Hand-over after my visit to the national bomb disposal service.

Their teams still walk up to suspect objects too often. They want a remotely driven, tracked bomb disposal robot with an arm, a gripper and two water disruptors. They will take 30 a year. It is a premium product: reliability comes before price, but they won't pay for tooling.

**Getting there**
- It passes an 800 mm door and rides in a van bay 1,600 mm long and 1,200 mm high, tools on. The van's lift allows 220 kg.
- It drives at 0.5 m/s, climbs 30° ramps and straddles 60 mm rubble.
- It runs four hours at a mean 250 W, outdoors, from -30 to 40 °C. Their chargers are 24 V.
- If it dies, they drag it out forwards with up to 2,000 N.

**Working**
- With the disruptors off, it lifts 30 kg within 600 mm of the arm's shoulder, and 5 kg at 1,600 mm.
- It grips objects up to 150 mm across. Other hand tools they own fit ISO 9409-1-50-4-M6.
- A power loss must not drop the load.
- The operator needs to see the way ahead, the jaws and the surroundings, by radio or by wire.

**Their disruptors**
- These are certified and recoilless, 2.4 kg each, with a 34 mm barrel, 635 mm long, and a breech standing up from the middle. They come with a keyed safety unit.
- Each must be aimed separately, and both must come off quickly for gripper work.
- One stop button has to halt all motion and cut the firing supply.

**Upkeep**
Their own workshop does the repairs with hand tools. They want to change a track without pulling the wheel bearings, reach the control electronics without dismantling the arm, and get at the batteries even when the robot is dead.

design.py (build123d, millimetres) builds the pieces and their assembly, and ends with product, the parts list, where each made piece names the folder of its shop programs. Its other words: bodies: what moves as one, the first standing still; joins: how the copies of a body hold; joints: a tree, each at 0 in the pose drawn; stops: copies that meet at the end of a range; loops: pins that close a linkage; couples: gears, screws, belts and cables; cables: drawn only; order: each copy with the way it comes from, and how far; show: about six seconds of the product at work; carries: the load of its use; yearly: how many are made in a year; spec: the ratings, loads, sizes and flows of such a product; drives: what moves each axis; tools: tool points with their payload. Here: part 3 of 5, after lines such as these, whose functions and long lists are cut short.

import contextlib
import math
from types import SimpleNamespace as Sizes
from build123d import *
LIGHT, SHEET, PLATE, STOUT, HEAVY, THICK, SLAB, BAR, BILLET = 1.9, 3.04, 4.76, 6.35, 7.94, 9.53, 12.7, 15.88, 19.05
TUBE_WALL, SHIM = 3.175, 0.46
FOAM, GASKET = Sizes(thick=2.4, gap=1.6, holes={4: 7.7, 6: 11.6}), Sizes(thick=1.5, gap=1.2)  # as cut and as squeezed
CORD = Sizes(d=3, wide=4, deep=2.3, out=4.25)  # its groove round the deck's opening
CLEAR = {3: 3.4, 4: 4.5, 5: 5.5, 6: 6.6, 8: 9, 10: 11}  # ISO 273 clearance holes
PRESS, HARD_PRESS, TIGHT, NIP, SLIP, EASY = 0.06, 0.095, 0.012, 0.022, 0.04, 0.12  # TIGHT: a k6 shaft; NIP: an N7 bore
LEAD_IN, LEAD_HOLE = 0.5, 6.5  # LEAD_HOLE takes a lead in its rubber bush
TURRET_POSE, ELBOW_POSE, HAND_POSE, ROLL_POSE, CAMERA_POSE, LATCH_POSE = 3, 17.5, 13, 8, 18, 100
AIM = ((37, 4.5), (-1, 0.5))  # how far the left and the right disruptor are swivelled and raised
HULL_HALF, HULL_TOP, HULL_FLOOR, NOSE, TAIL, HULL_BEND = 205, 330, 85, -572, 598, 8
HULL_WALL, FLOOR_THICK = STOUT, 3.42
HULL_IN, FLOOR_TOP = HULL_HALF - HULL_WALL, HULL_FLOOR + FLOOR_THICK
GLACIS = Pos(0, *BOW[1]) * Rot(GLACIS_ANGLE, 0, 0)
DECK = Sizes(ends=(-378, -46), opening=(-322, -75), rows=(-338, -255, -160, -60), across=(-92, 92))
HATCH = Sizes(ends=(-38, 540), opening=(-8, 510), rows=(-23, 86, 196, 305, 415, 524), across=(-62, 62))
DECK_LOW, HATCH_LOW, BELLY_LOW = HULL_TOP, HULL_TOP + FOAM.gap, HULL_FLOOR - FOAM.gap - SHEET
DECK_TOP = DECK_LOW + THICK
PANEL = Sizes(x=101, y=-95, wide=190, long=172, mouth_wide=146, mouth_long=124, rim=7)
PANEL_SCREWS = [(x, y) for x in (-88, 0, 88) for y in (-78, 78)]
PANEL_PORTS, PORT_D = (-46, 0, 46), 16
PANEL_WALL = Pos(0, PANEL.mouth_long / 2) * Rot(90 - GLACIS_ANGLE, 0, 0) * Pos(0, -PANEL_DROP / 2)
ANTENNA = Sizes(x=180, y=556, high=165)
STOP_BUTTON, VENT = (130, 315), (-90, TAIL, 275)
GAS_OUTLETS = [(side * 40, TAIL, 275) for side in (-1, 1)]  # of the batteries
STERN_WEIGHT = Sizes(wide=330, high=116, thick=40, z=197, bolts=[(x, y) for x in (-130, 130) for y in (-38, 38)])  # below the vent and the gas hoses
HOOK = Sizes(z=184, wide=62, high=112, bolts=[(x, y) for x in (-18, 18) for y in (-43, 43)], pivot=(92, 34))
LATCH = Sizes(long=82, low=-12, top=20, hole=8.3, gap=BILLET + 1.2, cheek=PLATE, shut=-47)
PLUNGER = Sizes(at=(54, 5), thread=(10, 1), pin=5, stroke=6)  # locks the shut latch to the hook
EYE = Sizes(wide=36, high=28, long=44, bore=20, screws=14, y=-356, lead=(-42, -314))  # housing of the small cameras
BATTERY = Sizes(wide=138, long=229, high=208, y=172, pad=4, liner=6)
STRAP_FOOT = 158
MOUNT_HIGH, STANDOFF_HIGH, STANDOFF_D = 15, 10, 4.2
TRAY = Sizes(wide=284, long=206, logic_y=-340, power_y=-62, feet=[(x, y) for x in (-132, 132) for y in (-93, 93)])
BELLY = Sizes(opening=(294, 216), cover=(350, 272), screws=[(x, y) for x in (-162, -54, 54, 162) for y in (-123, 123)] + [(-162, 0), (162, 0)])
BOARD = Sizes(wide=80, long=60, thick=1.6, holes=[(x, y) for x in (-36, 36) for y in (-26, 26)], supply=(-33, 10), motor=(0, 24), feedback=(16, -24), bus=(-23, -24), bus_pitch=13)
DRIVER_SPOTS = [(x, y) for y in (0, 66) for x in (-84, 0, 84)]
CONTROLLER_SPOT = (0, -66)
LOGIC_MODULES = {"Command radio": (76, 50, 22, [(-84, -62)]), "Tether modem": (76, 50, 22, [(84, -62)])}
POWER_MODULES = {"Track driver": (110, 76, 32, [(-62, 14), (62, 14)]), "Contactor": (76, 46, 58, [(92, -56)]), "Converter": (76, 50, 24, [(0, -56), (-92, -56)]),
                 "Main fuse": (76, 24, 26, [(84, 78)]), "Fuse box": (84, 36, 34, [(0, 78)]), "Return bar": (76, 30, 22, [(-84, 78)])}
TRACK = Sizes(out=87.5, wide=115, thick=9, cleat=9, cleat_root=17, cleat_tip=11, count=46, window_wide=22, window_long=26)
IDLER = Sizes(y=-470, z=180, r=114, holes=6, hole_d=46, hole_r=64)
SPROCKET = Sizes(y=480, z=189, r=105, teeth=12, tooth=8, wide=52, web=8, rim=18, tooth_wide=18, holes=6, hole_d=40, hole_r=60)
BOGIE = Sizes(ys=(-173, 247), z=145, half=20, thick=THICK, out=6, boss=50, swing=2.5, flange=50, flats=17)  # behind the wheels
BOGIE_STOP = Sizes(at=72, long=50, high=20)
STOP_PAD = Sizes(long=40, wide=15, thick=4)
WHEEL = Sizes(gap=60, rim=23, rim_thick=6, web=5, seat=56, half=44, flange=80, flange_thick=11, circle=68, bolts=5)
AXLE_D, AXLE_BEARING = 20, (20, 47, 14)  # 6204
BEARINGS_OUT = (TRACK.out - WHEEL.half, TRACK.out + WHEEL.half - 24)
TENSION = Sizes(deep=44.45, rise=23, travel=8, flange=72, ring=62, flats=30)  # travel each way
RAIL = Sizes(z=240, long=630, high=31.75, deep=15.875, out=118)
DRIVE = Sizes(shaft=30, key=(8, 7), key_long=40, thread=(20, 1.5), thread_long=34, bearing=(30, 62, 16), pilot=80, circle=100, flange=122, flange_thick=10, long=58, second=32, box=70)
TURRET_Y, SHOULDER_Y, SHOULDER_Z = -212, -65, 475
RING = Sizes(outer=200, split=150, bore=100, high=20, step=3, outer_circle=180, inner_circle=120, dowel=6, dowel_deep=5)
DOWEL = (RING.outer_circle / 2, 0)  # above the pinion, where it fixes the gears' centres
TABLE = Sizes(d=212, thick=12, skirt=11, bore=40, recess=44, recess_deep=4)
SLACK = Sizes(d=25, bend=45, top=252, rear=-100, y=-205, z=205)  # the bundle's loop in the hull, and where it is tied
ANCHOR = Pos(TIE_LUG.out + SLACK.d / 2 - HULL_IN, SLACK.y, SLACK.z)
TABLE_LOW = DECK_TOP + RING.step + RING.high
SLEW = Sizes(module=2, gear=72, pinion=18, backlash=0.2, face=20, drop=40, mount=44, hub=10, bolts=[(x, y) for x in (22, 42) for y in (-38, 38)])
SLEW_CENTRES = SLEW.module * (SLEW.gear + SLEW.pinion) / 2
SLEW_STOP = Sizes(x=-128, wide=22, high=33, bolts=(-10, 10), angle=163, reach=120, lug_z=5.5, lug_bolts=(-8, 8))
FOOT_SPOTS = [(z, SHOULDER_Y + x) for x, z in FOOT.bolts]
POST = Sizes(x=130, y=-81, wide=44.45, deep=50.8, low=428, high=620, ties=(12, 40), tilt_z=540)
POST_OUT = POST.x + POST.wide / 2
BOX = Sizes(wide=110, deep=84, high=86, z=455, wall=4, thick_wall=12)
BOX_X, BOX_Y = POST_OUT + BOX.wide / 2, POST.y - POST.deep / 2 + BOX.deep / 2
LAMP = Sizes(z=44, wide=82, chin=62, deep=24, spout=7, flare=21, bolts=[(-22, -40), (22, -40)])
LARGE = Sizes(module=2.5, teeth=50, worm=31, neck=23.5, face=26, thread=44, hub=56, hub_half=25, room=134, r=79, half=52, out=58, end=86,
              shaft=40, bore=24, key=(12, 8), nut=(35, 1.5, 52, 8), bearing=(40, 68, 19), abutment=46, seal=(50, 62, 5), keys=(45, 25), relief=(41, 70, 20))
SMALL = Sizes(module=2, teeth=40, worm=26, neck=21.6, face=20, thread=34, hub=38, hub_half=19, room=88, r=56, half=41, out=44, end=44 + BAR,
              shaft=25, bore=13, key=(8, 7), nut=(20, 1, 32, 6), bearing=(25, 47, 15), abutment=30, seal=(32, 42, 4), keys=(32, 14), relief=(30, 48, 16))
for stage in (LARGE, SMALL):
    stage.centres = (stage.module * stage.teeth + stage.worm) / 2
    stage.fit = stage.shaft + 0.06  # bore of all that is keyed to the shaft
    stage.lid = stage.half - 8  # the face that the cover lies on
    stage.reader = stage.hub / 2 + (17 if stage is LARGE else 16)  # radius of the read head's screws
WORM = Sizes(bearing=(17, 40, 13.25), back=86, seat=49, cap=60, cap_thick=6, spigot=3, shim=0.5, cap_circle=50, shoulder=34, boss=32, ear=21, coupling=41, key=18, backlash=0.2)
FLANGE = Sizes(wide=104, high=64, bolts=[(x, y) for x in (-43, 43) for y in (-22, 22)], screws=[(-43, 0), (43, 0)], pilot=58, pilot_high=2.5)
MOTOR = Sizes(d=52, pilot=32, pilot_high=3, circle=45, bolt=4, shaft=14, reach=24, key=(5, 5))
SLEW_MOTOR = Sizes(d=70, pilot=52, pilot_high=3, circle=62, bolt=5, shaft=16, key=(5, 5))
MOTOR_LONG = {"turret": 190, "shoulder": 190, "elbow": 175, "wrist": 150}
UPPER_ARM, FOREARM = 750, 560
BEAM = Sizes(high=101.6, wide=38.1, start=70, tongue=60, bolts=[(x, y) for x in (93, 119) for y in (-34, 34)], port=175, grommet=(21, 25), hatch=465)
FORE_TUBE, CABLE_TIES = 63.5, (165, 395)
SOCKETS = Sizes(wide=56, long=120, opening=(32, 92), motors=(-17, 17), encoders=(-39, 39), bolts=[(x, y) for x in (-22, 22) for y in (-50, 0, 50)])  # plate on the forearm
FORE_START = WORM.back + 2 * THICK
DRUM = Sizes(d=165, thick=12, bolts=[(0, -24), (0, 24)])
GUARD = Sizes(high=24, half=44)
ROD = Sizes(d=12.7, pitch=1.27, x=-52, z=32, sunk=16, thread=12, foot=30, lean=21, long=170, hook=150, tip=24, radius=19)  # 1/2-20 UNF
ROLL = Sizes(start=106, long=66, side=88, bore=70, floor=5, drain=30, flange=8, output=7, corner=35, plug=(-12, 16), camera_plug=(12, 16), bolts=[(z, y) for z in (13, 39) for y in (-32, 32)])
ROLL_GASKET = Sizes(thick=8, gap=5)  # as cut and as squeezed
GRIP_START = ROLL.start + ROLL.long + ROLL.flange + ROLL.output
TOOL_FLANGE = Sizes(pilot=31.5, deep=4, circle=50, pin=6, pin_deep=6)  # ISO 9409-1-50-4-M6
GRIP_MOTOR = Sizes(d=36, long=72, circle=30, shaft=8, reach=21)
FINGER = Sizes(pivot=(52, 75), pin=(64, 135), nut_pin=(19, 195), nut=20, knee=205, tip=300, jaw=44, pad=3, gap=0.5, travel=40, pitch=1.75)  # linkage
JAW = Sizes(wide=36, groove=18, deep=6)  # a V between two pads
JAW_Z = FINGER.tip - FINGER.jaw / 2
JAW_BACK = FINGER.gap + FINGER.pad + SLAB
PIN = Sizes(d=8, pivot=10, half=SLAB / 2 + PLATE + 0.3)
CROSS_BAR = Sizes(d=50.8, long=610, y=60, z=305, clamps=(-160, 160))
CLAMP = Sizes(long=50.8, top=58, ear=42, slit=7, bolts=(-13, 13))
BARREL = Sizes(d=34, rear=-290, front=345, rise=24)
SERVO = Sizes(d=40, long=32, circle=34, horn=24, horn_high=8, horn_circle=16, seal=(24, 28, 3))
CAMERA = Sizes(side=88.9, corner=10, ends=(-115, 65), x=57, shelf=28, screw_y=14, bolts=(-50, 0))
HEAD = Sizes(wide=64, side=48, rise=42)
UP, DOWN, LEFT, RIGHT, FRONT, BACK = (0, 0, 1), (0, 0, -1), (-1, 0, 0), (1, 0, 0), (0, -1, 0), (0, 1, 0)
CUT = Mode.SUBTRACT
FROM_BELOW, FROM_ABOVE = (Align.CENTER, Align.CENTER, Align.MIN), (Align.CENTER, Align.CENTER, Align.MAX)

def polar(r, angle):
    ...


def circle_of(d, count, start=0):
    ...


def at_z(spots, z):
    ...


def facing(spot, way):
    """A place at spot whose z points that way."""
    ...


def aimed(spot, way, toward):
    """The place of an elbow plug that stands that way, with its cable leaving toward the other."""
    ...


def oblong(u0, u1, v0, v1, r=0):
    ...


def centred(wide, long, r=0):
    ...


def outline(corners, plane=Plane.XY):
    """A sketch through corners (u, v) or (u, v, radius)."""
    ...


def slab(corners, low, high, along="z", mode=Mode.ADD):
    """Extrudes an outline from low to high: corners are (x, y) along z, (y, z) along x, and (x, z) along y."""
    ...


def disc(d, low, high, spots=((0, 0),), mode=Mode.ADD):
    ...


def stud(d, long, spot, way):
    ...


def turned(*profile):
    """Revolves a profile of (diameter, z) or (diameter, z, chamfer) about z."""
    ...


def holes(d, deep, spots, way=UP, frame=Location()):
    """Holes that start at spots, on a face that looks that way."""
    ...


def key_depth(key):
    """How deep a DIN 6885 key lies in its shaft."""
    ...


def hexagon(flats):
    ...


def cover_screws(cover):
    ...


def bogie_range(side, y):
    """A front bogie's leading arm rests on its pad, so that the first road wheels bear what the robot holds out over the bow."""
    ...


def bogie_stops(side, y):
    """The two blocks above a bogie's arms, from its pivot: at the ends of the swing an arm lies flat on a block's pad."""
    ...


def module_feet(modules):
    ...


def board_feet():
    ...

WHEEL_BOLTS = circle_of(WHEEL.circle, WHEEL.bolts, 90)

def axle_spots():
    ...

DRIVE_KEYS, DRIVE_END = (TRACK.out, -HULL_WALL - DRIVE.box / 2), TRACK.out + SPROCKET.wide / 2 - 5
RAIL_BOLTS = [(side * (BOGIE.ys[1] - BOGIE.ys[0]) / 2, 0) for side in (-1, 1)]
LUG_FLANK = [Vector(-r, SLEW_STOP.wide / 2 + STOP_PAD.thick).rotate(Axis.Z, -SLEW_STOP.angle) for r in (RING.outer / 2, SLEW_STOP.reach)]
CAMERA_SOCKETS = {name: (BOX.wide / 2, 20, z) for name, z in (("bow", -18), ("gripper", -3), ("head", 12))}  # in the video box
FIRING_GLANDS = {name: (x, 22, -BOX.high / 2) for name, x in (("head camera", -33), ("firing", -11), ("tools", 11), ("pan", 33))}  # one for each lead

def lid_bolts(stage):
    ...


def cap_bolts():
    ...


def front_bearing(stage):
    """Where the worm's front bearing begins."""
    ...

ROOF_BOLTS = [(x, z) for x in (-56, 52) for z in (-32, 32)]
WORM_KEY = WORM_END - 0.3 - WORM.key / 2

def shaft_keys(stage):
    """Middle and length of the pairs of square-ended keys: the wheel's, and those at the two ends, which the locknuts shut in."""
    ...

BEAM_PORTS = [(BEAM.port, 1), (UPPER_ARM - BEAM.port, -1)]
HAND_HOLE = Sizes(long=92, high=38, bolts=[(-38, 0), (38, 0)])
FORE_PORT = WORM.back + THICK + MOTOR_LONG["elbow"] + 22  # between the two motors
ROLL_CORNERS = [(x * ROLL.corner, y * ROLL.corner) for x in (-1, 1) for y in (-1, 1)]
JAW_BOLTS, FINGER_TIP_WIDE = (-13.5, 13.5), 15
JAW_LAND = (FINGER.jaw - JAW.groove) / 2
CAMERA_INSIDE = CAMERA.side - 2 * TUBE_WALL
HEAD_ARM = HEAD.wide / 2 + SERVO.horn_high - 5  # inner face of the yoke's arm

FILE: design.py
def make_gearmotor(name, head=MOTOR):
    """Planetary gearhead, motor, and brake with encoder."""
    long, bore = MOTOR_LONG[name], head.shaft + 3
    with BuildPart() as part:
        turned((0, -long), (44, -long, 2), (44, 36 - long), (MOTOR.d - 2, 36 - long, 1), (MOTOR.d - 2, -60), (head.d, -60), (head.d, 0), (head.pilot - SLIP, 0),
               (head.pilot - SLIP, head.pilot_high), (bore, head.pilot_high), (bore, -25), (0, -25))
        holes(head.bolt, 10, at_z(circle_of(head.circle, 4, 45), 0))
    return part.part


def make_gearmotor_output(head=MOTOR, shoulder=MOTOR.pilot_high + 0.3, end=MOTOR.reach, key=WORM.key, clip=False):
    d, collar = head.shaft - SLIP, head.shaft + 2.9
    with BuildPart() as part:
        groove = [(head.shaft - 0.8, end), (head.shaft - 0.8, end + 1.1), (d, end + 1.1), (d, end + 3, LEAD_IN), (0, end + 3)] if clip else [(0, end)]
        turned((0, -24.9), (collar, -24.9), (collar, shoulder), (d, shoulder), (d, end), *groove)
        slab(oblong(-head.key[0] / 2, head.key[0] / 2, end - 1 - key, end - 1), 3, head.shaft / 2 + head.key[1] - key_depth(head.key), "x")
    return part.part


def make_slewing_ring_outer():
    with BuildPart() as part:
        turned((RING.split, 0), (RING.outer, 0), (RING.outer, RING.high), (RING.split, RING.high))
        disc(8, 0, RING.high, circle_of(RING.outer_circle, 12, 15), CUT)
        disc(RING.dowel + SLIP, 0, RING.dowel_deep + 3, [DOWEL], CUT)
    return part.part


def make_slewing_ring_inner():
    with BuildPart() as part:
        turned((RING.bore, RING.step), (RING.split - 0.1, RING.step), (RING.split - 0.1, RING.step + RING.high), (RING.bore, RING.step + RING.high))
        disc(CLEAR[8], 0, RING.step + RING.high, circle_of(RING.inner_circle, 8), CUT)
    return part.part


def make_read_head(stage):
    with BuildPart() as part:
        turned((stage.bearing[1] + 2, -3), (2 * stage.reader + 8, -3), (2 * stage.reader + 8, 0), (stage.bearing[1] + 2, 0))
        disc(CLEAR[3], -3, 0, circle_of(2 * stage.reader, 2), CUT)
    return part.part


def make_roll_actuator():
    with BuildPart() as part:
        slab(centred(ROLL.side - 2, ROLL.side - 2, 5), 0, ROLL.flange)
        disc(ROLL.bore - SLIP, -44, 0)
        disc(50, -56, -44)
        disc(60, -10, ROLL.flange, mode=CUT)
        disc(14, -56, 0, mode=CUT)
        disc(CLEAR[5], 0, ROLL.flange, ROLL_CORNERS, CUT)
    return part.part


def make_roll_output():
    face = ROLL.flange + ROLL.output
    with BuildPart() as part:
        turned((14, -9.9), (59.9, -9.9), (59.9, ROLL.flange + 0.5), (63, ROLL.flange + 0.5), (63, face), (TOOL_FLANGE.pilot, face), (TOOL_FLANGE.pilot, face - 6), (14, face - 6))
        holes(6, 13, at_z(circle_of(TOOL_FLANGE.circle, 4, 45), face))
        holes(TOOL_FLANGE.pin, TOOL_FLANGE.pin_deep, [(TOOL_FLANGE.circle / 2, 0, face)])  # for the pin of other hand tools
    return part.part


def make_gripper_motor():
    with BuildPart() as part:
        turned((0, -GRIP_MOTOR.long), (GRIP_MOTOR.d - 2, -GRIP_MOTOR.long, 1), (GRIP_MOTOR.d - 2, -34), (GRIP_MOTOR.d, -34), (GRIP_MOTOR.d, 0),
               (GRIP_MOTOR.shaft + 0.1, 0), (GRIP_MOTOR.shaft + 0.1, -15), (0, -15))
        holes(3, 8, at_z(circle_of(GRIP_MOTOR.circle, 4), 0))
    return part.part


def make_gripper_motor_output():
    with BuildPart() as part:
        disc(GRIP_MOTOR.shaft, -14.9, GRIP_MOTOR.reach)
        slab(oblong(3.5, 5, -4, 4), 6, GRIP_MOTOR.reach, mode=CUT)
    return part.part


def make_servo():
    with BuildPart() as part:
        turned((LEAD_HOLE, -SERVO.long), (SERVO.d, -SERVO.long), (SERVO.d, 0), (SERVO.horn + 0.1, 0), (SERVO.horn + 0.1, -8), (LEAD_HOLE, -8))
        holes(3, 7, at_z(circle_of(SERVO.circle, 2), 0))
        holes(3, 9, at_z(circle_of(SERVO.circle, 2), -SERVO.long), DOWN)
    return part.part


def make_servo_horn():
    with BuildPart() as part:
        turned((LEAD_HOLE, -7.9), (SERVO.horn, -7.9), (SERVO.horn, SERVO.horn_high), (LEAD_HOLE, SERVO.horn_high))
        holes(3, 8, at_z(circle_of(SERVO.horn_circle, 4, 45), SERVO.horn_high))
    return part.part


def make_bullet_camera():
    with BuildPart() as part:
        turned((0, -30), (EYE.bore - 0.1, -30), (EYE.bore - 0.1, 0), (12, 0), (9, -1.5), (0, -0.5))
    return part.part


def make_zoom_camera():
    floor = -CAMERA_INSIDE / 2
    with BuildPart() as part:
        slab(oblong(-26, 26, floor, 26, 3), -75, 18)
        turned((0, 18), (50, 18), (50, 58), (42, 58), (40, 54), (0, 57))
        holes(5, 11, [(0, floor, z) for z in CAMERA.bolts], FRONT)
    return part.part


def make_camera_window():
    with BuildPart() as part:
        slab(centred(81.4, 81.4, 8), 0, 3)
    return part.part


def make_warning_lamp():
    with BuildPart() as part:
        revolve(outline([(0, -17), (PORT_D / 2, -17), (PORT_D / 2, 0), (31, 0), (31, 4), (29, 4), (26, 26, 24), (0, 28)], Plane.XZ), Axis.Z)
    return part.part


def make_panel_socket():
    with BuildPart() as part:
        turned((0, -16), (PORT_D, -16), (PORT_D, 0), (30, 0), (30, 3), (22, 3), (22, 9), (26, 9, 1), (26, 26, 1), (19, 26), (19, 14), (0, 14))
    return part.part


def make_firing_plug():
    with BuildPart() as part:
        turned((0, -16), (PORT_D, -16), (PORT_D, 0), (30, 0), (30, 3), (22, 3), (22, 9), (27, 9, 1), (27, 26, 1), (20, 26), (18, 46), (10, 56), (0, 56))
    return part.part


def make_isolator():
    with BuildPart() as part:
        turned((0, -30), (34, -30, 2), (34, 0), (PORT_D, 0), (PORT_D, 15), (9, 15), (9, 24), (0, 24))
        slab(centred(15, 4), 22, 46)
    return part.part


def make_elbow_plug():
    with BuildPart() as part:
        turned((0, -8), (PORT_D, -8), (PORT_D, 0), (30, 0), (30, 4), (24, 4), (24, 30, 3), (0, 30))
        stud(20, 26, (0, 0, 17), FRONT)
        stud(13, 42, (0, 0, 17), FRONT)
    return part.part


def make_sensor_plug():
    with BuildPart() as part:
        turned((0, -8), (8, -8), (8, 0), (11, 0), (11, 3), (9.5, 3), (9.5, 19, 1), (0, 19))
        stud(8, 18, (0, 0, 13), FRONT)
    return part.part


def make_gas_outlet():
    with BuildPart() as part:
        turned((3, -20), (5, -20), (5, -8), (12, -8), (12, 0), (18, 0), (18, 7, 2), (3, 7))
    return part.part


def make_stop_button():
    with BuildPart() as part:
        turned((0, -40), (22, -40), (22, 0), (30, 0), (30, 8), (20, 8), (20, 14), (40, 14, 1), (40, 24, 5), (0, 26))
    return part.part


def make_vent():
    with BuildPart() as part:
        turned((0, -8), (12, -8), (12, 0), (18, 0), (18, 7, 2), (0, 7))
    return part.part


def make_gland():
    with BuildPart() as part:
        slab(hexagon(15), 0, 3.5)
        turned((0, -8), (12, -8), (12, 5.5), (16.7, 5.5), (16.7, 16), (12, 22), (0, 22))
        disc(6.5, -8, 22, mode=CUT)
    return part.part


def make_grommet(bore, hole):
    with BuildPart() as part:
        turned((bore, -TUBE_WALL - 1.5), (hole * 7 / 6, -TUBE_WALL - 1.5, 1), (hole * 7 / 6, -TUBE_WALL), (hole, -TUBE_WALL), (hole, 0), (hole * 4 / 3, 0), (hole * 4 / 3, 2.5, 1), (bore, 2.5))
    return part.part


def make_antenna():
    with BuildPart() as part:
        turned((0, -9), (8, -9), (8, 0), (17, 0), (17, 14), (11, 20), (9, 56), (5, 62), (4, ANTENNA.high), (0, ANTENNA.high))
    return part.part


def make_bar_plug():
    with BuildPart() as part:
        inside = CROSS_BAR.d - 2 * TUBE_WALL + 0.6
        turned((0, 0), (inside - 5, 0), (inside - 5, -12), (inside, -12), (inside, 0), (CROSS_BAR.d, 0), (CROSS_BAR.d, 4, 2), (0, 4))
    return part.part


def make_disruptor():
    """A certified unit, of which only the outside is drawn."""
    d, rear, front = BARREL.d, BARREL.rear, BARREL.front
    with BuildPart() as part:
        turned((0, rear), (d + 7, rear, 3), (d + 7, rear + 24, 2), (d + 1, rear + 24), (d + 1, rear + 30), (d + 5, rear + 30, 1), (d + 5, rear + 84, 1), (d, rear + 84),
               (d, front - 112), (d + 7, front - 112, 2), (d + 7, front - 52, 1), (d + 2, front - 52), (d + 2, front - 42), (d + 11, front - 42, 2), (d + 11, front - 10, 2),
               (d + 6, front - 10), (d + 6, front, 2), (20, front), (20, front - 6), (0, front - 6))
        slab(centred(44, 44, 6), -62, 30)
        with Locations(facing((0, 22, -2), BACK)):
            Cylinder(16, 14, align=FROM_BELOW)
        stud(48, 76, (0, 36, -2), BACK)
        chamfer(part.edges().group_by(Axis.Y)[-1], 4)
        stud(9, 28, (0, 94, -2), UP)
        for z in (-40, -16):
            stud(9, 50, (-25, 0, z), RIGHT)
    return part.part


# ---------------------------------------------------------------- where the copies go, in the order of assembly

PLACES, BODIES, JOINS, JOINTS, ORDER, GROUPS = {}, {"hull": []}, [], [], [], []
BENCH = [ORDER]
FLIP, ALONG_X, SIDEWAYS, LYING = Rot(180, 0, 0), Rot(0, 90, 0), Plane.YZ.location, Rot(90, 0, 0) * Rot(0, 180, 0)
SIDES = {"left": -1, "right": 1}


def point(frame, *spot):
    return list((frame * Pos(*spot or (0, 0, 0))).position)


def direction(frame, way=UP):
    return list((frame * Pos(*way)).position - frame.position)


def new_copy(name, body, place):
    PLACES.setdefault(name, []).append(place)
    BODIES.setdefault(body, []).append(last(name))
    return last(name)


def last(name):
    return f"{name}-{len(PLACES[name])}"


def step(names, frame, way=UP, travel=80, path=(), route=(), **more):
    """way and path are given in the frame, a route in the product's own."""
    moves = [direction(frame, move) for move in path] + list(route)
    how = {"path": moves} if moves else {"from": direction(frame, way), "travel": travel}
    BENCH[-1].append({"put": names, **({} if "in_place" in more or not BENCH[-1] else how), **more})


def put(name, body, places, way=UP, travel=80, join=None, to=(), **more):
    places = [places] if isinstance(places, Location) else places
    names = [new_copy(name, body, place) for place in places]
    step(names, places[0], way, travel, **more)
    JOINS.extend([copy, other, join] for copy in names for other in ([to] if isinstance(to, str) else to))
    return names[0]


def put_unit(fixed, moving, bodies, place, way=UP, travel=80, turn=0, **more):
    names = [new_copy(fixed, bodies[0], place), new_copy(moving, bodies[1], place * Rot(0, 0, turn))]
    step(names, place, way, travel, **more)
    return names


def put_bearing(name, outer_body, inner_body, place, housing, way=UP, travel=80):
    outer, inner = put_unit(f"{name} outer ring", f"{name} inner ring", (outer_body, inner_body), place, way, travel)
    JOINS.append([outer, housing, "press"])
    return inner


def screws(name, body, frame, spots, way=UP, locked=True, **more):
    """The tracks shake everything, so screws are locked, except those with a lock nut, in plastics, or undone to set a tool."""
    put(name + ", thread lock" * locked, body, [frame * facing(spot, way) for spot in spots], travel=int(name.rsplit("x", 1)[1]) + 12, **more)


@contextlib.contextmanager
def group(name, frame=Location(), way=UP, travel=150, **more):
    BENCH.append([])
    yield
    GROUPS.append({"group": name, "steps": BENCH.pop()})
    step([f"@{name}"], frame, way, travel, **more)


def hinge(name, on, moves, frame, way=UP, **more):
    JOINTS.append({"name": name, "type": "hinge", "on": on, "moves": moves, "at": point(frame), "axis": direction(frame, way), **more})


def put_gasket(name, body, face, kind=FOAM, **more):
    """Drawn as cut, so that it reaches as far into both faces as they squeeze it."""
    put(name, body, face * Pos(0, 0, (kind.gap - kind.thick) / 2), **more)


def key_place(frame, d, key, z):
    return frame * Pos(d / 2 - key_depth(key), 0, z)


def beside(side, y, z):
    """A frame on the hull's side, with z outward and y up."""
    return Plane((side * HULL_HALF, y, z), (0, side, 0), (side, 0, 0)).location


TURRET = Pos(0, TURRET_Y) * Rot(0, 0, TURRET_POSE)
SHOULDER = TURRET * Pos(0, SHOULDER_Y, SHOULDER_Z)
LAMP_SEAT = SHOULDER * Pos(0, -LARGE.r, LAMP.z) * Rot(90, 0, 0)
ELBOW = SHOULDER * Pos(0, UPPER_ARM)
FORE = ELBOW * Rot(-ELBOW_POSE, 0, 0)
WRIST = FORE * Pos(0, -FOREARM, LARGE.centres - SMALL.centres)
HAND = WRIST * Rot(90 + ELBOW_POSE - HAND_POSE, 0, 0)
GRIPPER = HAND * Pos(0, 0, GRIP_START) * Rot(0, 0, -ROLL_POSE)
TILT = TURRET * Pos(-POST_OUT - SERVO.horn_high, POST.y, POST.tilt_z) * Rot(90 - CAMERA_POSE, 0, 0)
LENS = TILT * Pos(-CAMERA.x, CAMERA.shelf + CAMERA.side / 2)
VIDEO_BOX, FIRING_BOX = (TURRET * Pos(side * BOX_X, BOX_Y, BOX.z) for side in (-1, 1))
PAN = FIRING_BOX * Pos(0, 0, BOX.high / 2 - SHEET + SERVO.horn_high)
HEAD_AXIS = PAN * Pos(HEAD.wide / 2 + SERVO.horn_high - HEAD_ARM, 0, HEAD.rise)
PANELS = {name: GLACIS * Pos(side * PANEL.x, PANEL.y, FOAM.gap) for name, side in SIDES.items()}
LOGIC_TRAY, POWER_TRAY = Pos(0, TRAY.logic_y, BELLY_LOW + MOUNT_HIGH + 2 * SHEET), Pos(0, TRAY.power_y, FLOOR_TOP + MOUNT_HIGH + SHEET)
CLAMPS = [GRIPPER * Pos(x, CROSS_BAR.y, CROSS_BAR.z) * Rot(-rise, 0, 0) for x, (_, rise) in zip(CROSS_BAR.clamps, AIM)]
BARRELS = [clamp * Pos(0, CLAMP.top + THICK + BARREL.rise) * Rot(0, swivel, 0) for clamp, (swivel, _) in zip(CLAMPS, AIM)]
SOCKET_PLATE = FORE * Pos(0, -FORE_PORT, LARGE.centres + FORE_TUBE / 2 + GASKET.gap)
PLUGS = {**{name: SOCKET_PLATE * aimed((0, y, HEAVY), UP, (*polar(1, 135), 0)) for name, y in zip(("wrist", "elbow"), SOCKETS.motors)},
         **{name: SOCKET_PLATE * aimed((0, y, HEAVY), UP, RIGHT) for name, y in zip(("wrist encoder", "elbow encoder"), SOCKETS.encoders)},
         **{name: HAND * aimed((x, ROLL.side / 2, ROLL.start + z), BACK, toward) for name, (x, z), toward in (("hand", ROLL.plug, LEFT), ("sight", ROLL.camera_plug, (-0.5, 0, -1)))},
         **{f"{name} camera": VIDEO_BOX * aimed(spot, RIGHT, BACK) for name, spot in CAMERA_SOCKETS.items()}}
GLANDS = {name: FIRING_BOX * Pos(*spot) * Rot(0, 180, 0) for name, spot in FIRING_GLANDS.items()}


def put_studs(sheet, underside):
    put("Clinch stud", "hull", [underside * Pos(x, y) for x, y in TRAY.feet], DOWN, 20, "press", sheet)


def fit_hull():
    """TIG welded, with the top seams ground flush."""
    # Flanges, axles and screws that pass the hull are bedded in sealant
    floor = put("Floor plate", "hull", Pos(0, 0, HULL_FLOOR))
    put("Clinch nut M6", "hull", [Pos(x, TRAY.logic_y + y, FLOOR_TOP) for x, y in BELLY.screws], UP, 20, "press", floor)
    put_studs(floor, Pos(0, TRAY.power_y, HULL_FLOOR))
    put("Battery frame", "hull", Pos(0, BATTERY.y, FLOOR_TOP), join="weld", to=floor)
    walls = [put("Hull side", "hull", Pos(x, 0, 0) * SIDEWAYS, way, join="weld", to=floor) for x, way in ((-HULL_HALF, DOWN), (HULL_IN, UP))]
    put("Harness lug", "hull", Pos(-HULL_IN, SLACK.y, SLACK.z), RIGHT, join="weld", to=walls[0])
    ends = [put(name, "hull", Location(), way, 260, "weld", [floor, *walls]) for name, way in (("Bow plate", FRONT), ("Stern plate", BACK))]
    put("Top frame", "hull", Pos(0, 0, HULL_TOP - HULL_WALL), join="weld", to=walls + ends)
    for side, wall in zip(SIDES.values(), walls):
        for y in BOGIE.ys:
            STOP_BLOCKS[side, y] = [put("Bogie stop", "hull", beside(side, y, BOGIE.z) * stop, join="weld", to=wall) for stop in bogie_stops(side, y)]

def fit_track_drive(label, side):
    axis, body = beside(side, SPROCKET.y, SPROCKET.z), f"{label} sprocket"
    put_unit("Track gearmotor", "Track gearmotor output", ("hull", body), axis * Pos(0, 0, -HULL_WALL) * Rot(0, 0, 90 + 90 * side),
             turn=90 + 90 * side, path=[(0, 0, -31.5), (60, 0, 0), (0, -300 * side, 0)])
    with group(f"{label} final drive", axis):
        housing = put("Drive housing", "hull", axis)
        with group(f"{label} drive shaft", axis):  # goes into the housing by its bearing's outer ring
            shaft = put("Drive shaft", body, axis)
            outboard = put_bearing("Drive bearing", "hull", body, axis * Pos(0, 0, DRIVE.second), housing, DOWN, 150)
        inboard = put_bearing("Drive bearing", "hull", body, axis, housing, DOWN, 100)  # pressed on both rings at once
        JOINS.extend([shaft, ring, "press"] for ring in (outboard, inboard))
        put("Drive seal", "hull", axis * Pos(0, 0, DRIVE.long - 8), UP, 100, "press", housing)
        put("Circlip 30", body, axis * Pos(0, 0, -1.6), DOWN, 90)
        put("Drive key", body, [key_place(axis, DRIVE.shaft, DRIVE.key, z) for z in DRIVE_KEYS], RIGHT)
    screws("Cap screw M8x30", "hull", axis, at_z(circle_of(DRIVE.circle, 4, 45), DRIVE.flange_thick))
    screws("Cap screw M8x22", body, axis, [(0, 0, -HULL_WALL - DRIVE.box)], DOWN, route=[(-30 * side, 0, 0), (0, 0, 200)])
    hinge(body, "hull", body, axis * Pos(0, 0, TRACK.out), (0, 0, side))


def fit_track(label, side):
    """With the idler slackened and the outer discs off, the track slides on from the side, and brings the sprocket with it."""
    axis, body, face = beside(side, SPROCKET.y, SPROCKET.z), f"{label} sprocket", TRACK.out + SPROCKET.wide / 2
    with group(f"{label} track", axis):
        put("Sprocket", body, axis * Pos(0, 0, TRACK.out))
        put("Track", "hull", Pos(side * (HULL_HALF + TRACK.out), 0, 0) * SIDEWAYS, in_place="wound")
    put("Washer M20", body, axis * Pos(0, 0, face))
    put("Sprocket nut", body, axis * Pos(0, 0, face + 3))
    for name, wheel in WHEELS.items():
        if name.startswith(label):
            fit_disc(name, wheel.kind, wheel.middle)


def fit_disc(body, kind, middle):
    face = middle * Pos(0, 0, WHEEL.gap / 2)
    name = put(kind, body, face)
    screws("Button screw M5x16", body, face, at_z(WHEEL_BOLTS, WHEEL.web))
    return name


def fit_wheel(body, kind, axis, side, carrier, axle):
    middle = axis * Pos(0, 0, TRACK.out)
    with group(body, axis):
        hub = put("Wheel hub", body, middle)
        inner_disc = fit_disc(body, kind, middle * Rot(0, 180, 0))
        for out, way in zip(BEARINGS_OUT, (DOWN, UP)):
            JOINS.append([put_bearing("Wheel bearing", body, carrier, axis * Pos(0, 0, out), hub, way), axle, "press"])
            if way == DOWN:
                put("Bearing spacer", carrier, axis * Pos(0, 0, out + AXLE_BEARING[2]))
    put("Circlip 20", carrier, axis * Pos(0, 0, BEARINGS_OUT[1] + AXLE_BEARING[2] + 0.1))
    put("Hub cap", body, middle * Pos(0, 0, WHEEL.half), join="press", to=hub)
    hinge(body, carrier, body, middle, (0, 0, side))
    WHEELS[body] = Sizes(kind=kind, middle=middle, disc=inner_disc)


def fit_bogie(label, side, y):
    pivot, body = beside(side, y, BOGIE.z), f"{label} bogie"
    put("Bogie pin", "hull", pivot)
    put("Wide washer M16", "hull", pivot * FLIP * Pos(0, 0, HULL_WALL), travel=30)
    put("Lock nut M16", "hull", pivot * FLIP * Pos(0, 0, HULL_WALL + 3), travel=30)
    pads = [put("Stop pad", "hull", pivot * stop * Pos(0, -BOGIE_STOP.high / 2, BAR / 2) * Rot(90, 0, 0), join="glue", to=block, travel=20)
            for stop, block in zip(bogie_stops(side, y), STOP_BLOCKS[side, y])]
    with group(body, pivot):
        beam = put("Bogie beam", body, pivot * Pos(0, 0, BOGIE.out))
        boss = put("Bogie boss", body, pivot * Pos(0, 0, BOGIE.out), join="weld", to=beam)
        axles = [put("Wheel axle", body, pivot * Pos(*spot), join="weld", to=beam) for spot in axle_spots()]
        put("Bogie bush", body, pivot * Pos(0, 0, BOGIE.out), join="press", to=boss)
    put("Circlip 20", "hull", pivot * Pos(0, 0, BOGIE.out + BOGIE.boss + 0.4))
    hinge(body, "hull", body, pivot * Pos(0, 0, BOGIE.out + BOGIE.boss / 2), range=bogie_range(side, y))
    STOPS.extend({"joint": body, "at": end, "between": [beam, pad]} for end, pad in zip(bogie_range(side, y), pads))
    for k, (spot, axle) in enumerate(zip(axle_spots(), axles)):
        fit_wheel(f"{label} road wheel {k + 1}", "Road wheel", pivot * Pos(*spot), side, body, axle)


def fit_running_gear(label, side):
    fit_track_drive(label, side)
    for end, y in zip(("front", "rear"), BOGIE.ys):
        fit_bogie(f"{label} {end}", side, y)
    axis = beside(side, IDLER.y, IDLER.z)
    x = side * (HULL_IN - TENSION.deep / 2)
    put("Tension block", "hull", Pos(x + TENSION.deep / 2, IDLER.y, IDLER.z) * SIDEWAYS, path=[(0, 0, -80 * side), (240, 0, 0), (0, 220, 0)])
    with group(f"{label} idler axle", axis):
        axle = put("Idler axle", "hull", axis)  # eased from outside, drawn along its slot by the tensioner and tightened again; no joint
        put("Axle O-ring", "hull", axis * Pos(0, 0, CORD.deep / 2), DOWN)
    bolt = facing((x, NOSE, IDLER.z + TENSION.rise), FRONT)
    with group(f"{label} tensioner", bolt):
        put("Hexagon bolt M10x150", "hull", bolt * Pos(0, 0, 40))
        put("Tension nut", "hull", bolt * Pos(0, 0, 2), DOWN, 130)
        put("Washer M10", "hull", bolt, DOWN, 130)
    fit_wheel(f"{label} idler", "Idler wheel", axis, side, "hull", axle)
    rail = beside(side, sum(BOGIE.ys) / 2, RAIL.z)
    put("Rail standoff", "hull", [rail * Pos(*spot) for spot in RAIL_BOLTS])
    screws("Cap screw M8x25", "hull", rail, at_z(RAIL_BOLTS, -HULL_WALL), DOWN, route=[(-60 * side, 0, 0), (0, 0, 150)])
    fit_track(label, side)
    put("Track skid", "hull", rail * Pos(0, 0, RAIL.out))
    put("Track rail", "hull", rail * Pos(0, 0, RAIL.out + THICK))
    screws("Cap screw M8x30", "hull", rail, at_z(RAIL_BOLTS, RAIL.out + THICK + TUBE_WALL))


def fit_tow_hook():
    plate = Plane((0, NOSE, HOOK.z), RIGHT, FRONT).location
    frame = Plane((0, NOSE - SLAB, HOOK.z), FRONT, LEFT).location
    pivot, half = frame * Pos(*HOOK.pivot), LATCH.gap / 2 + LATCH.cheek
    with group("tow hook", plate):
        put("Tow hook", "hull", frame, RIGHT, join="weld", to=put("Hook plate", "hull", plate))
    screws("Cap screw M8x30", "hull", plate, at_z(HOOK.bolts, SLAB), locked=False)
    put("Lock nut M8", "hull", [plate * facing(spot, DOWN) for spot in at_z(HOOK.bolts, -PLATE)], route=[(0, 330, 0), (0, 0, 220)])
    for turn in (Location(), FLIP):
        put("Wave washer", "hull", pivot * turn * Pos(0, 0, BILLET / 2))
    put("Hook latch", "latch", pivot * Rot(0, 0, LATCH_POSE), RIGHT)
    screws("Hexagon bolt M8x45", "hull", pivot, [(0, 0, half + 0.05)], locked=False)
    put("Lock nut M8", "hull", pivot * FLIP * Pos(0, 0, half + 0.05))
    plunger = pivot * Rot(0, 0, LATCH_POSE) * Pos(*PLUNGER.at, -half) * FLIP
    put_unit("Index plunger", "Index plunger pin", ("latch", "latch lock"), plunger)
    hinge("latch", "hull", "latch", pivot, range=[LATCH.shut - LATCH_POSE, 16], after={"latch lock": PLUNGER.stroke}, holds_by=["Wave washer-1", "Hook latch-1"])
    JOINTS.append({"name": "latch lock", "type": "slide", "on": "latch", "moves": "latch lock", "at": point(plunger), "axis": direction(plunger), "range": [0, PLUNGER.stroke],
                   "holds_by": ["Index plunger-1", "Index plunger pin-1"]})


def fit_stern_weight():
    """It goes in through the hatch's opening, before the track drives."""
    face = Plane((0, TAIL - PLATE, STERN_WEIGHT.z), RIGHT, BACK).location
    put("Stern weight", "hull", face, route=[(0, -140, 0), (0, 0, 260)])
    screws("Button screw M8x20", "hull", face, at_z(STERN_WEIGHT.bolts, PLATE))


def fit_tray(name, frame, modules, **way):
    put("Rubber mount", "hull", [frame * Pos(x, y, -SHEET - MOUNT_HIGH) for x, y in TRAY.feet], travel=20)
    with group(name.lower(), **way):
        tray = put(name, "hull", frame * Pos(0, 0, -SHEET))
        put("Clinch nut M4", "hull", [frame * Pos(x, y, -SHEET) * FLIP for x, y in module_feet(modules)], UP, 20, "press", tray)
        if modules is LOGIC_MODULES:
            top = STANDOFF_HIGH - SHEET
            put("Standoff", "hull", [frame * Pos(x, y, -SHEET) for x, y in board_feet()], DOWN, 20, "press", tray)
            put("Joint driver board", "hull", [frame * Pos(x, y, top) for x, y in DRIVER_SPOTS])
            put("Controller board", "hull", frame * Pos(*CONTROLLER_SPOT, top))
            screws("Button screw M3x8", "hull", frame, at_z(board_feet(), top + BOARD.thick))
        for module, (_, _, _, spots) in modules.items():
            put(module, "hull", [frame * Pos(*spot) for spot in spots])
        screws("Button screw M4x8", "hull", frame, at_z(module_feet(modules), 2))
    screws("Button screw M5x8", "hull", frame, at_z(TRAY.feet, 0), route=[(0, 0, 260)])


def fit_trays():
    belly = Pos(0, TRAY.logic_y, BELLY_LOW)
    with group("belly cover", way=DOWN, travel=75):
        put_studs(put("Belly cover", "hull", belly), belly)
        put_gasket("Belly gasket", "hull", belly * Pos(0, 0, SHEET))
        put("Washer M6", "hull", [belly * Pos(x, y, SHEET) for x, y in BELLY.screws])
        fit_tray("Logic tray", LOGIC_TRAY, LOGIC_MODULES)
    screws("Button screw M6x14", "hull", belly, at_z(BELLY.screws, 0), DOWN)
    fit_tray("Power tray", POWER_TRAY, POWER_MODULES, path=[(0, 0, 70), (0, 200, 0), (0, 0, 200)])


def fit_hatch():
    way, button = [(0, 0, 60), (420, 0, 0)], Pos(*STOP_BUTTON, HATCH_LOW)
    put_gasket("Hatch gasket", "hull", Pos(0, 0, HULL_TOP), route=way)
    put("Washer M6", "hull", [Pos(x, y, HULL_TOP) for x, y in cover_screws(HATCH)], travel=30)
    with group("hatch", route=way):
        put("Hatch cover", "hull", Pos(0, 0, HATCH_LOW))
        put("Stop button", "hull", button * Pos(0, 0, SHEET))
        put("Stop button nut", "hull", button * FLIP)
    screws("Button screw M6x12", "hull", Location(), at_z(cover_screws(HATCH), HATCH_LOW + SHEET))


def fit_panel(label, fittings):
    panel = PANELS[label]
    put_gasket("Panel gasket", "hull", panel * Pos(0, 0, -FOAM.gap))
    put("Spacer M4", "hull", [panel * Pos(x, y, -FOAM.gap) for x, y in PANEL_SCREWS])
    with group(f"{label} panel", path=[(0, -45, 4.5), (0, -80, 160)]):
        frame = put("Panel frame", "hull", panel)
        tray = put("Panel tray", "hull", panel, DOWN, join="weld", to=frame)
        for x, way in ((-PANEL.mouth_wide / 2 - LIGHT, DOWN), (PANEL.mouth_wide / 2, UP)):
            put("Panel cheek", "hull", panel * Pos(x, 0, 0) * SIDEWAYS, way, join="weld", to=[frame, tray])
        for name, x in zip(fittings, PANEL_PORTS):
            port = panel * PANEL_WALL * Pos(x, 0, 0)
            if name == "Isolator":
                put(name, "hull", port * Pos(0, 0, -LIGHT), DOWN, 50)
                put("Panel nut", "hull", port, travel=50)
            else:
                put(name, "hull", port, travel=30)
                put("Panel nut", "hull", port * FLIP * Pos(0, 0, LIGHT), travel=30)
    screws("Button screw M4x10", "hull", panel, at_z(PANEL_SCREWS, SHEET))


def fit_electrics():
    tray = Pos(0, BATTERY.y, FLOOR_TOP + HEAVY)
    put("Battery liner", "hull", tray * Pos(0, 0, -HEAVY), travel=260, join="glue", to="Battery frame-1")
    for side in (-1, 1):
        put("Battery", "hull", tray * Pos(side * BATTERY.wide / 2, 0, -HEAVY), travel=260)
    pad = put("Battery pad", "hull", tray * Pos(0, 0, BATTERY.high - HEAVY))
    put("Battery strap", "hull", tray, travel=260, join="glue", to=pad)
    screws("Button screw M5x8", "hull", tray, [(side * STRAP_FOOT, 0, LIGHT) for side in (-1, 1)])
    put("Vent", "hull", facing(VENT, BACK))
    put("Gas outlet", "hull", [facing(spot, BACK) for spot in GAS_OUTLETS])
    put("Antenna", "hull", [Pos(side * ANTENNA.x, ANTENNA.y, HULL_TOP) for side in (-1, 1)])
    for side in (-1, 1):
        put("Antenna nut", "hull", Pos(side * ANTENNA.x, ANTENNA.y, HULL_TOP - PLATE) * FLIP, route=[(0, 0, -25), (-60 * side, -90, 0), (0, 0, 80)])
    put("Harness tie", "hull", ANCHOR * Rot(90, 0, 0), join="tie", to="Harness lug-1", in_place="tied")
    fit_panel("left", ("Firing plug", "Panel socket", "Panel socket"))
    fit_panel("right", ("Panel socket", "Isolator", "Panel socket"))


def fit_pod(body, frame):
    with group(f"{body} camera", frame, FRONT, 60):
        pod = put("Camera pod", body, frame)
        put("Bullet camera", body, frame * facing((0, 4 - EYE.long / 2, EYE.high / 2), FRONT), DOWN, join="glue", to=pod)
    screws("Cap screw M3x35", body, frame, [(side * EYE.screws, 0, EYE.high) for side in (-1, 1)])


def fit_worm_joint(name, stage, frame, case, output, key_angle):
    """case and output: the bodies of housing and shaft. key_angle: where the shaft's keys point in the housing."""
    # Packed with gear grease; cover, cap and motor plate are bedded in flange sealant
    size, rotor, wide = "Large" if stage is LARGE else "Small", f"{name} worm", stage.bearing[2]
    axle, (hub_key, *end_keys) = frame * Rot(0, 0, key_angle), shaft_keys(stage)
    line, sides = frame * Plane((0, stage.centres, 0), FRONT, RIGHT).location, (axle, axle * Rot(0, 0, 180))
    spin = stage.teeth * (key_angle - 90) % 360
    worm = line * Rot(0, 0, spin)
    housing = put(f"{name.title()} housing", case, frame)
    put("Lead bush", case, frame * facing((WORM.back, 0, stage.hub_half - 5), LEFT), DOWN, 30, "press", housing)
    worm_rings = [put_bearing("Worm bearing", case, rotor, line * Pos(0, 0, WORM.seat - WORM.bearing[2]), housing, DOWN, 150)]
    rings = [put_bearing(f"{size} bearing", case, output, frame * Pos(0, 0, -stage.hub_half - wide), housing, UP, 120)]
    put(f"{size} seal", case, frame * Pos(0, 0, -stage.half), DOWN, join="press", to=housing)
    with group(f"{name} shaft", frame, travel=170):
        shaft = put(f"{size} shaft", output, axle)
        for side in sides:
            put(f"{size} wheel key", output, key_place(side, stage.shaft, stage.key, hub_key[0]), RIGHT)
        wheel = put(f"{size} worm wheel", output, axle, travel=130)
        put(f"{size} encoder ring", output, axle * Pos(0, 0, stage.face / 2), UP, 100, "glue", wheel)
    put(f"{size} shim", case, frame * Pos(0, 0, stage.lid))
    with group(f"{name} cover", frame):
        cover = put(f"{size} cover", case, frame)
        rings.append(put_bearing(f"{size} bearing", case, output, frame * Pos(0, 0, stage.hub_half), cover, DOWN))
        put(f"{size} seal", case, frame * Pos(0, 0, stage.half - stage.seal[2]), join="press", to=cover)
        put(f"{size} encoder head", case, frame * Pos(0, 0, stage.hub_half), DOWN)
        screws("Button screw M3x8", case, frame, at_z(circle_of(2 * stage.reader, 2), stage.hub_half - 3), DOWN)
    screws("Button screw M5x16", case, frame, at_z(lid_bolts(stage), stage.half))
    for turn in (Location(), FLIP):
        put(f"{size} sleeve", output, axle * turn)
    for side in sides:
        put(f"{size} end key", output, [key_place(side, stage.shaft, stage.key, z) for z, _ in end_keys], RIGHT, 15)
    screw = put(f"{size} worm", rotor, worm, DOWN, 160, lead=math.pi * stage.module, at=point(worm))
    put("Worm key", rotor, key_place(worm, MOTOR.shaft, MOTOR.key, WORM_KEY), path=[(4, 0, 0), (0, 0, 70)])
    worm_rings.append(put_bearing("Worm bearing", case, rotor, line * Pos(0, 0, front_bearing(stage)), housing, DOWN))
    cap = line * FLIP * Pos(0, 0, stage.r - WORM.cap_thick)
    put("Worm shim", case, cap * Pos(0, 0, -WORM.spigot))
    put("Worm cap", case, cap)
    screws("Countersunk screw M4x14", case, cap, at_z(cap_bolts(), WORM.cap_thick))
    put("Worm coupling", rotor, worm * Pos(0, 0, WORM.seat + 1))
    plate = line * Pos(0, 0, WORM.back) * Rot(0, 0, 90)
    with group(f"{name} motor", line):
        put("Motor plate", case, plate)
        motor = put_unit(f"{name.title()} gearmotor", f"{name.title()} gearmotor output", (case, rotor), line * Pos(0, 0, WORM.back + THICK) * FLIP, DOWN, turn=-spin)
        screws("Countersunk screw M4x16", case, plate, at_z(circle_of(MOTOR.circle, 4, 45), 0), DOWN)
    screws("Countersunk screw M5x20", case, plate, at_z(FLANGE.screws, THICK))
    JOINS.extend([[ring, shaft, "press"] for ring in rings] + [[ring, screw, "press"] for ring in worm_rings])
    hinge(rotor, case, rotor, line)
    WORM_DRIVES[name] = Sizes(motor=motor, mesh=[screw, wheel])
    return plate


def fit_turret():
    centre, deck = Pos(0, TURRET_Y, DECK_TOP), Pos(0, 0, DECK_LOW)
    housing, table = SHOULDER * SIDEWAYS, TURRET * Pos(0, 0, TABLE_LOW)
    gear, mount = TURRET * Pos(0, 0, DECK_TOP + RING.step), Pos(SLEW_CENTRES, TURRET_Y, DECK_LOW)
    stop, lug = centre * Pos(SLEW_STOP.x, 0, 0), table * Pos(0, 0, SLEW_STOP.lug_z)
    spin = 180 / SLEW.pinion - TURRET_POSE * SLEW.gear / SLEW.pinion
    pinion = mount * Pos(0, 0, PINION_RISE - SLEW.mount) * Rot(0, 0, spin)
    hinge("turret", "hull", "turret", centre * Pos(0, 0, RING.high / 2), range=[-160 - TURRET_POSE, 160 - TURRET_POSE])
    hinge("turret pinion", "hull", "turret pinion", pinion)
    hinge("shoulder", "turret", "upper arm", SHOULDER, RIGHT, range=[0, 180], after={"elbow": 100})
    with group("turret", travel=260):
        plate = fit_worm_joint("shoulder", LARGE, housing, "turret", "upper arm", 0)
        screws("Cap screw M8x22", "turret", plate, at_z(FLANGE.bolts, THICK))
        with group("turret table", way=DOWN):
            put("Turret table", "turret", table)
            put("Harness seal", "turret", table * Pos(0, 0, TABLE.thick - TABLE.recess_deep), join="press", to=last("Turret table"))
        screws("Countersunk screw M10x30", "turret", table, at_z(FOOT_SPOTS, 0), DOWN)
        put_unit("Slewing ring outer", "Slewing ring inner", ("hull", "turret"), centre, DOWN, turn=TURRET_POSE)
        put("Turret gear", "turret", gear, DOWN)
        screws("Cap screw M8x70", "turret", gear, at_z(circle_of(RING.inner_circle, 8), -SLEW.drop), DOWN)
        with group("turret deck", way=DOWN):
            plate = put("Turret deck", "hull", deck)
            put("Dowel", "hull", centre * Pos(*DOWEL, -RING.dowel_deep), join="press", to=plate)
            block = put("Turret stop", "hull", stop)
            screws("Cap screw M8x22", "hull", stop, [(x, 0, -THICK) for x in SLEW_STOP.bolts], DOWN)
            for side in (-1, 1):
                put("Stop pad", "hull", stop * Pos(0, side * SLEW_STOP.wide / 2, SLEW_STOP.high - STOP_PAD.wide / 2) * Rot(-90 * side, 0, 0), join="glue", to=block)
        put("Deck cord", "hull", deck * Pos(0, 0, CORD.deep / 2), DOWN)
        put("Lead bush", "hull", deck * Pos(*EYE.lead, THICK) * FLIP, join="press", to=last("Turret deck"))
        screws("Button screw M8x25", "hull", centre, at_z(circle_of(RING.outer_circle, 12, 15), -THICK), DOWN)
        with group("turret drive", way=DOWN):
            put("Turret motor mount", "hull", mount)
            put_unit("Turret gearmotor", "Turret gearmotor output", ("hull", "turret pinion"), mount * Pos(0, 0, -SLEW.mount), DOWN, turn=spin)
            screws("Countersunk screw M5x16", "hull", mount, at_z(circle_of(SLEW_MOTOR.circle, 4, 45), 7 - SLEW.mount))
            put("Turret pinion", "turret pinion", pinion)
            put("Circlip 16", "turret pinion", pinion * Pos(0, 0, SLEW.face + 2.05))
        screws("Countersunk screw M6x22", "hull", mount, at_z(SLEW.bolts, THICK))
    screws("Button screw M6x18", "hull", deck, at_z(cover_screws(DECK), THICK))
    put("Turret lug", "turret", lug, RIGHT)
    screws("Countersunk screw M6x25", "turret", lug, [(LUG_FLANK[1].X, y, 0) for y in SLEW_STOP.lug_bolts], RIGHT)
    fit_pod("hull", Pos(0, EYE.y, DECK_TOP))
    roof = housing * Pos(0, LARGE.centres + WORM.boss) * Rot(-90, 0, 0)
    put("Shoulder roof", "turret", roof)
    screws("Button screw M4x10", "turret", roof, at_z(ROOF_BOLTS, SHEET))
    lamp = LAMP_SEAT
    with group("lamp", lamp):
        put("Lamp housing", "turret", lamp)
        put("Warning lamp", "turret", lamp * Pos(0, 0, LAMP.deep))
        put("Panel nut", "turret", lamp * Pos(0, 0, LAMP.deep - 5) * FLIP)
    put("Spring washer M4", "turret", [lamp * Pos(x, y, LAMP.deep - 8) for x, y in LAMP.bolts])
    screws("Cap screw M4x22", "turret", lamp, at_z(LAMP.bolts, LAMP.deep - 7.5), locked=False)


def beam_ends(side):
    """The places of a beam's two hubs; the first is the beam's too."""
    start = (SHOULDER if side > 0 else ELBOW * Rot(0, 0, 180)) * SIDEWAYS * Pos(0, 0, LARGE.out)
    return start, start * Pos(UPPER_ARM, 0, 0) * Rot(0, 0, 180)


def fit_beam(label, side):
    ends = beam_ends(side)
    with group(f"{label} beam", ends[0]):
        put("Arm beam", "upper arm", ends[0])
        for name, end in zip(("Shoulder hub", "Elbow hub")[::side], ends):
            put(name, "upper arm", end, LEFT)
            if side > 0 or name == "Shoulder hub":  # the drum's bracket brings its own screws
                screws("Button screw M8x20", "upper arm", end, at_z(BEAM.bolts, BEAM.wide))
        cover = ends[0] * Pos(UPPER_ARM - BEAM.hatch, 0, BEAM.wide)
        put("Hand hole cover", "upper arm", cover)
        screws("Button screw M3x6", "upper arm", cover, at_z(HAND_HOLE.bolts, SHEET))
        for x, way in BEAM_PORTS:
            put("Grommet", "upper arm", ends[0] * facing((x, way * BEAM.high / 2, BEAM.wide / 2), (0, way, 0)))


def fit_arm():
    tube = FORE * Pos(0, -FORE_START, LARGE.centres) * Rot(90, 0, 0)
    far = tube * Pos(0, 0, FOREARM - 2 * FORE_START)
    hinge("elbow", "upper arm", "forearm", ELBOW, LEFT, range=[0, 210], after={"shoulder": 60})
    hinge("wrist", "forearm", "hand", WRIST, LEFT, range=[ELBOW_POSE - HAND_POSE - 90, ELBOW_POSE - HAND_POSE + 90], after={"elbow": 60})
    fit_beam("left", -1)
    with group("forearm", ELBOW, RIGHT, 260):
        fit_worm_joint("elbow", LARGE, FORE * Rot(0, 0, 180) * SIDEWAYS, "forearm", "upper arm", -ELBOW_POSE)
        with group("forearm tube", tube, travel=200):
            pipe = put("Forearm tube", "forearm", tube)
            for end in (tube * FLIP, far):
                put("Forearm flange", "forearm", end, join="weld", to=pipe)
        screws("Cap screw M8x35", "forearm", tube, at_z(FLANGE.bolts, 0))
        with group("wrist", tube, travel=200):
            fit_worm_joint("wrist", SMALL, WRIST * SIDEWAYS, "forearm", "hand", 180 + ELBOW_POSE - HAND_POSE)
        screws("Cap screw M8x35", "forearm", far, at_z(FLANGE.bolts, 0), DOWN)
        put_gasket("Socket gasket", "forearm", SOCKET_PLATE * Pos(0, 0, -GASKET.gap), GASKET)
        put("Socket plate", "forearm", SOCKET_PLATE)
        screws("Button screw M4x14", "forearm", SOCKET_PLATE, at_z(SOCKETS.bolts, HEAVY))
        put("Elbow plug", "forearm", [PLUGS["elbow"], PLUGS["wrist"]])
        put("Sensor plug", "forearm", [PLUGS["elbow encoder"], PLUGS["wrist encoder"]])
    fit_beam("right", 1)
    put("Cable tie", "forearm", [tube * Pos(0, 0, y - FORE_START) for y in CABLE_TIES], join="tie", to=pipe, in_place="tied")
    for side in (-1, 1):
        put("Large locknut", "upper arm", [end * Pos(0, 0, LARGE.end - LARGE.out) for end in beam_ends(side)], travel=30)
    bracket = beam_ends(-1)[0] * Pos(0, 0, BEAM.wide)
    with group("cable drum", bracket):
        put("Drum bracket", "upper arm", bracket)
        put("Cable drum", "upper arm", bracket * Pos(0, 0, 1), DOWN)
        screws("Button screw M5x20", "upper arm", bracket, at_z(DRUM.bolts, GUARD.high))
    screws("Button screw M8x45", "upper arm", bracket, at_z(BEAM.bolts, GUARD.high))
    rod = FORE * Pos(-ROD.z, -ROD.x, LARGE.centres + WORM.boss) * Rot(0, 0, 180)
    with group("guide rod", rod):
        put("Guide rod", "forearm", rod)
        put("Rod nut", "forearm", rod, DOWN)


def fit_wrist():
    for side in (-1, 1):
        cheek = HAND * Plane((side * SMALL.out, 0, 0), UP, (side, 0, 0)).location
        put("Wrist cheek", "hand", cheek)
        put("Small locknut", "hand", cheek * Pos(0, 0, BAR))
        if side < 0:
            put("Roll housing", "hand", HAND * Pos(0, 0, ROLL.start), RIGHT, 120)
        screws("Cap screw M6x20", "hand", cheek, [(ROLL.start + z, y, BAR - 6.5) for z, y in ROLL.bolts])
    face = HAND * Pos(0, 0, ROLL.start + ROLL.long)
    put_gasket("Roll gasket", "hand", HAND * Pos(0, 0, ROLL.start + ROLL.floor), ROLL_GASKET)
    put_unit("Roll actuator", "Roll actuator output", ("hand", "gripper"), face, turn=-ROLL_POSE)  # its flange is bedded in sealant
    screws("Cap screw M5x20", "hand", face, at_z(ROLL_CORNERS, ROLL.flange))
    put("Elbow plug", "hand", PLUGS["hand"])
    put("Sensor plug", "hand", PLUGS["sight"])
    hinge("wrist roll", "hand", "gripper", face, range=[ROLL_POSE - 180, ROLL_POSE + 180], after={"elbow": 60})


def fit_finger(label, frame):
    finger, link = f"{label} finger", f"{label} link"
    pivot, pin, nut_pin = (frame * facing((x, 0, z), BACK) for x, z in (FINGER.pivot, FINGER.pin, FINGER.nut_pin))
    jaw = frame * Plane((JAW_BACK - SLAB, 0, JAW_Z), BACK, RIGHT).location
    with group(finger, frame, BACK):
        blade = put("Finger", finger, frame)
        put("Finger bush", finger, pivot, join="press", to=blade)
        put("Jaw pad", finger, [jaw * Pos(0, side * (JAW.groove + JAW_LAND) / 2) * FLIP for side in (-1, 1)], join="glue", to=put("Jaw", finger, jaw, DOWN))
        screws("Cap screw M5x25", finger, jaw, [(0, u, SLAB + FINGER_TIP_WIDE) for u in JAW_BOLTS])
    along = Vector(FINGER.pin[0] - FINGER.nut_pin[0], 0, FINGER.pin[1] - FINGER.nut_pin[1])
    for way in (-1, 1):
        put("Gripper link", link, frame * Plane((FINGER.nut_pin[0], way * (SLAB + PLATE + 0.4) / 2, FINGER.nut_pin[1]), along, BACK).location, (0, 0, way))
    put("Link pin", link, [pin, nut_pin], DOWN)
    put("Link clip", link, [frame * Plane((x, PIN.half + 0.1, z), LEFT, BACK).location for x, z in (FINGER.pin, FINGER.nut_pin)], LEFT, 20)
    put("Finger pin", "gripper", pivot)
    hinge(finger, "gripper", finger, pivot)
    hinge(link, "gripper nut", link, nut_pin)
    LOOPS.append({"between": [link, finger], "at": point(pin), "axis": direction(pin)})
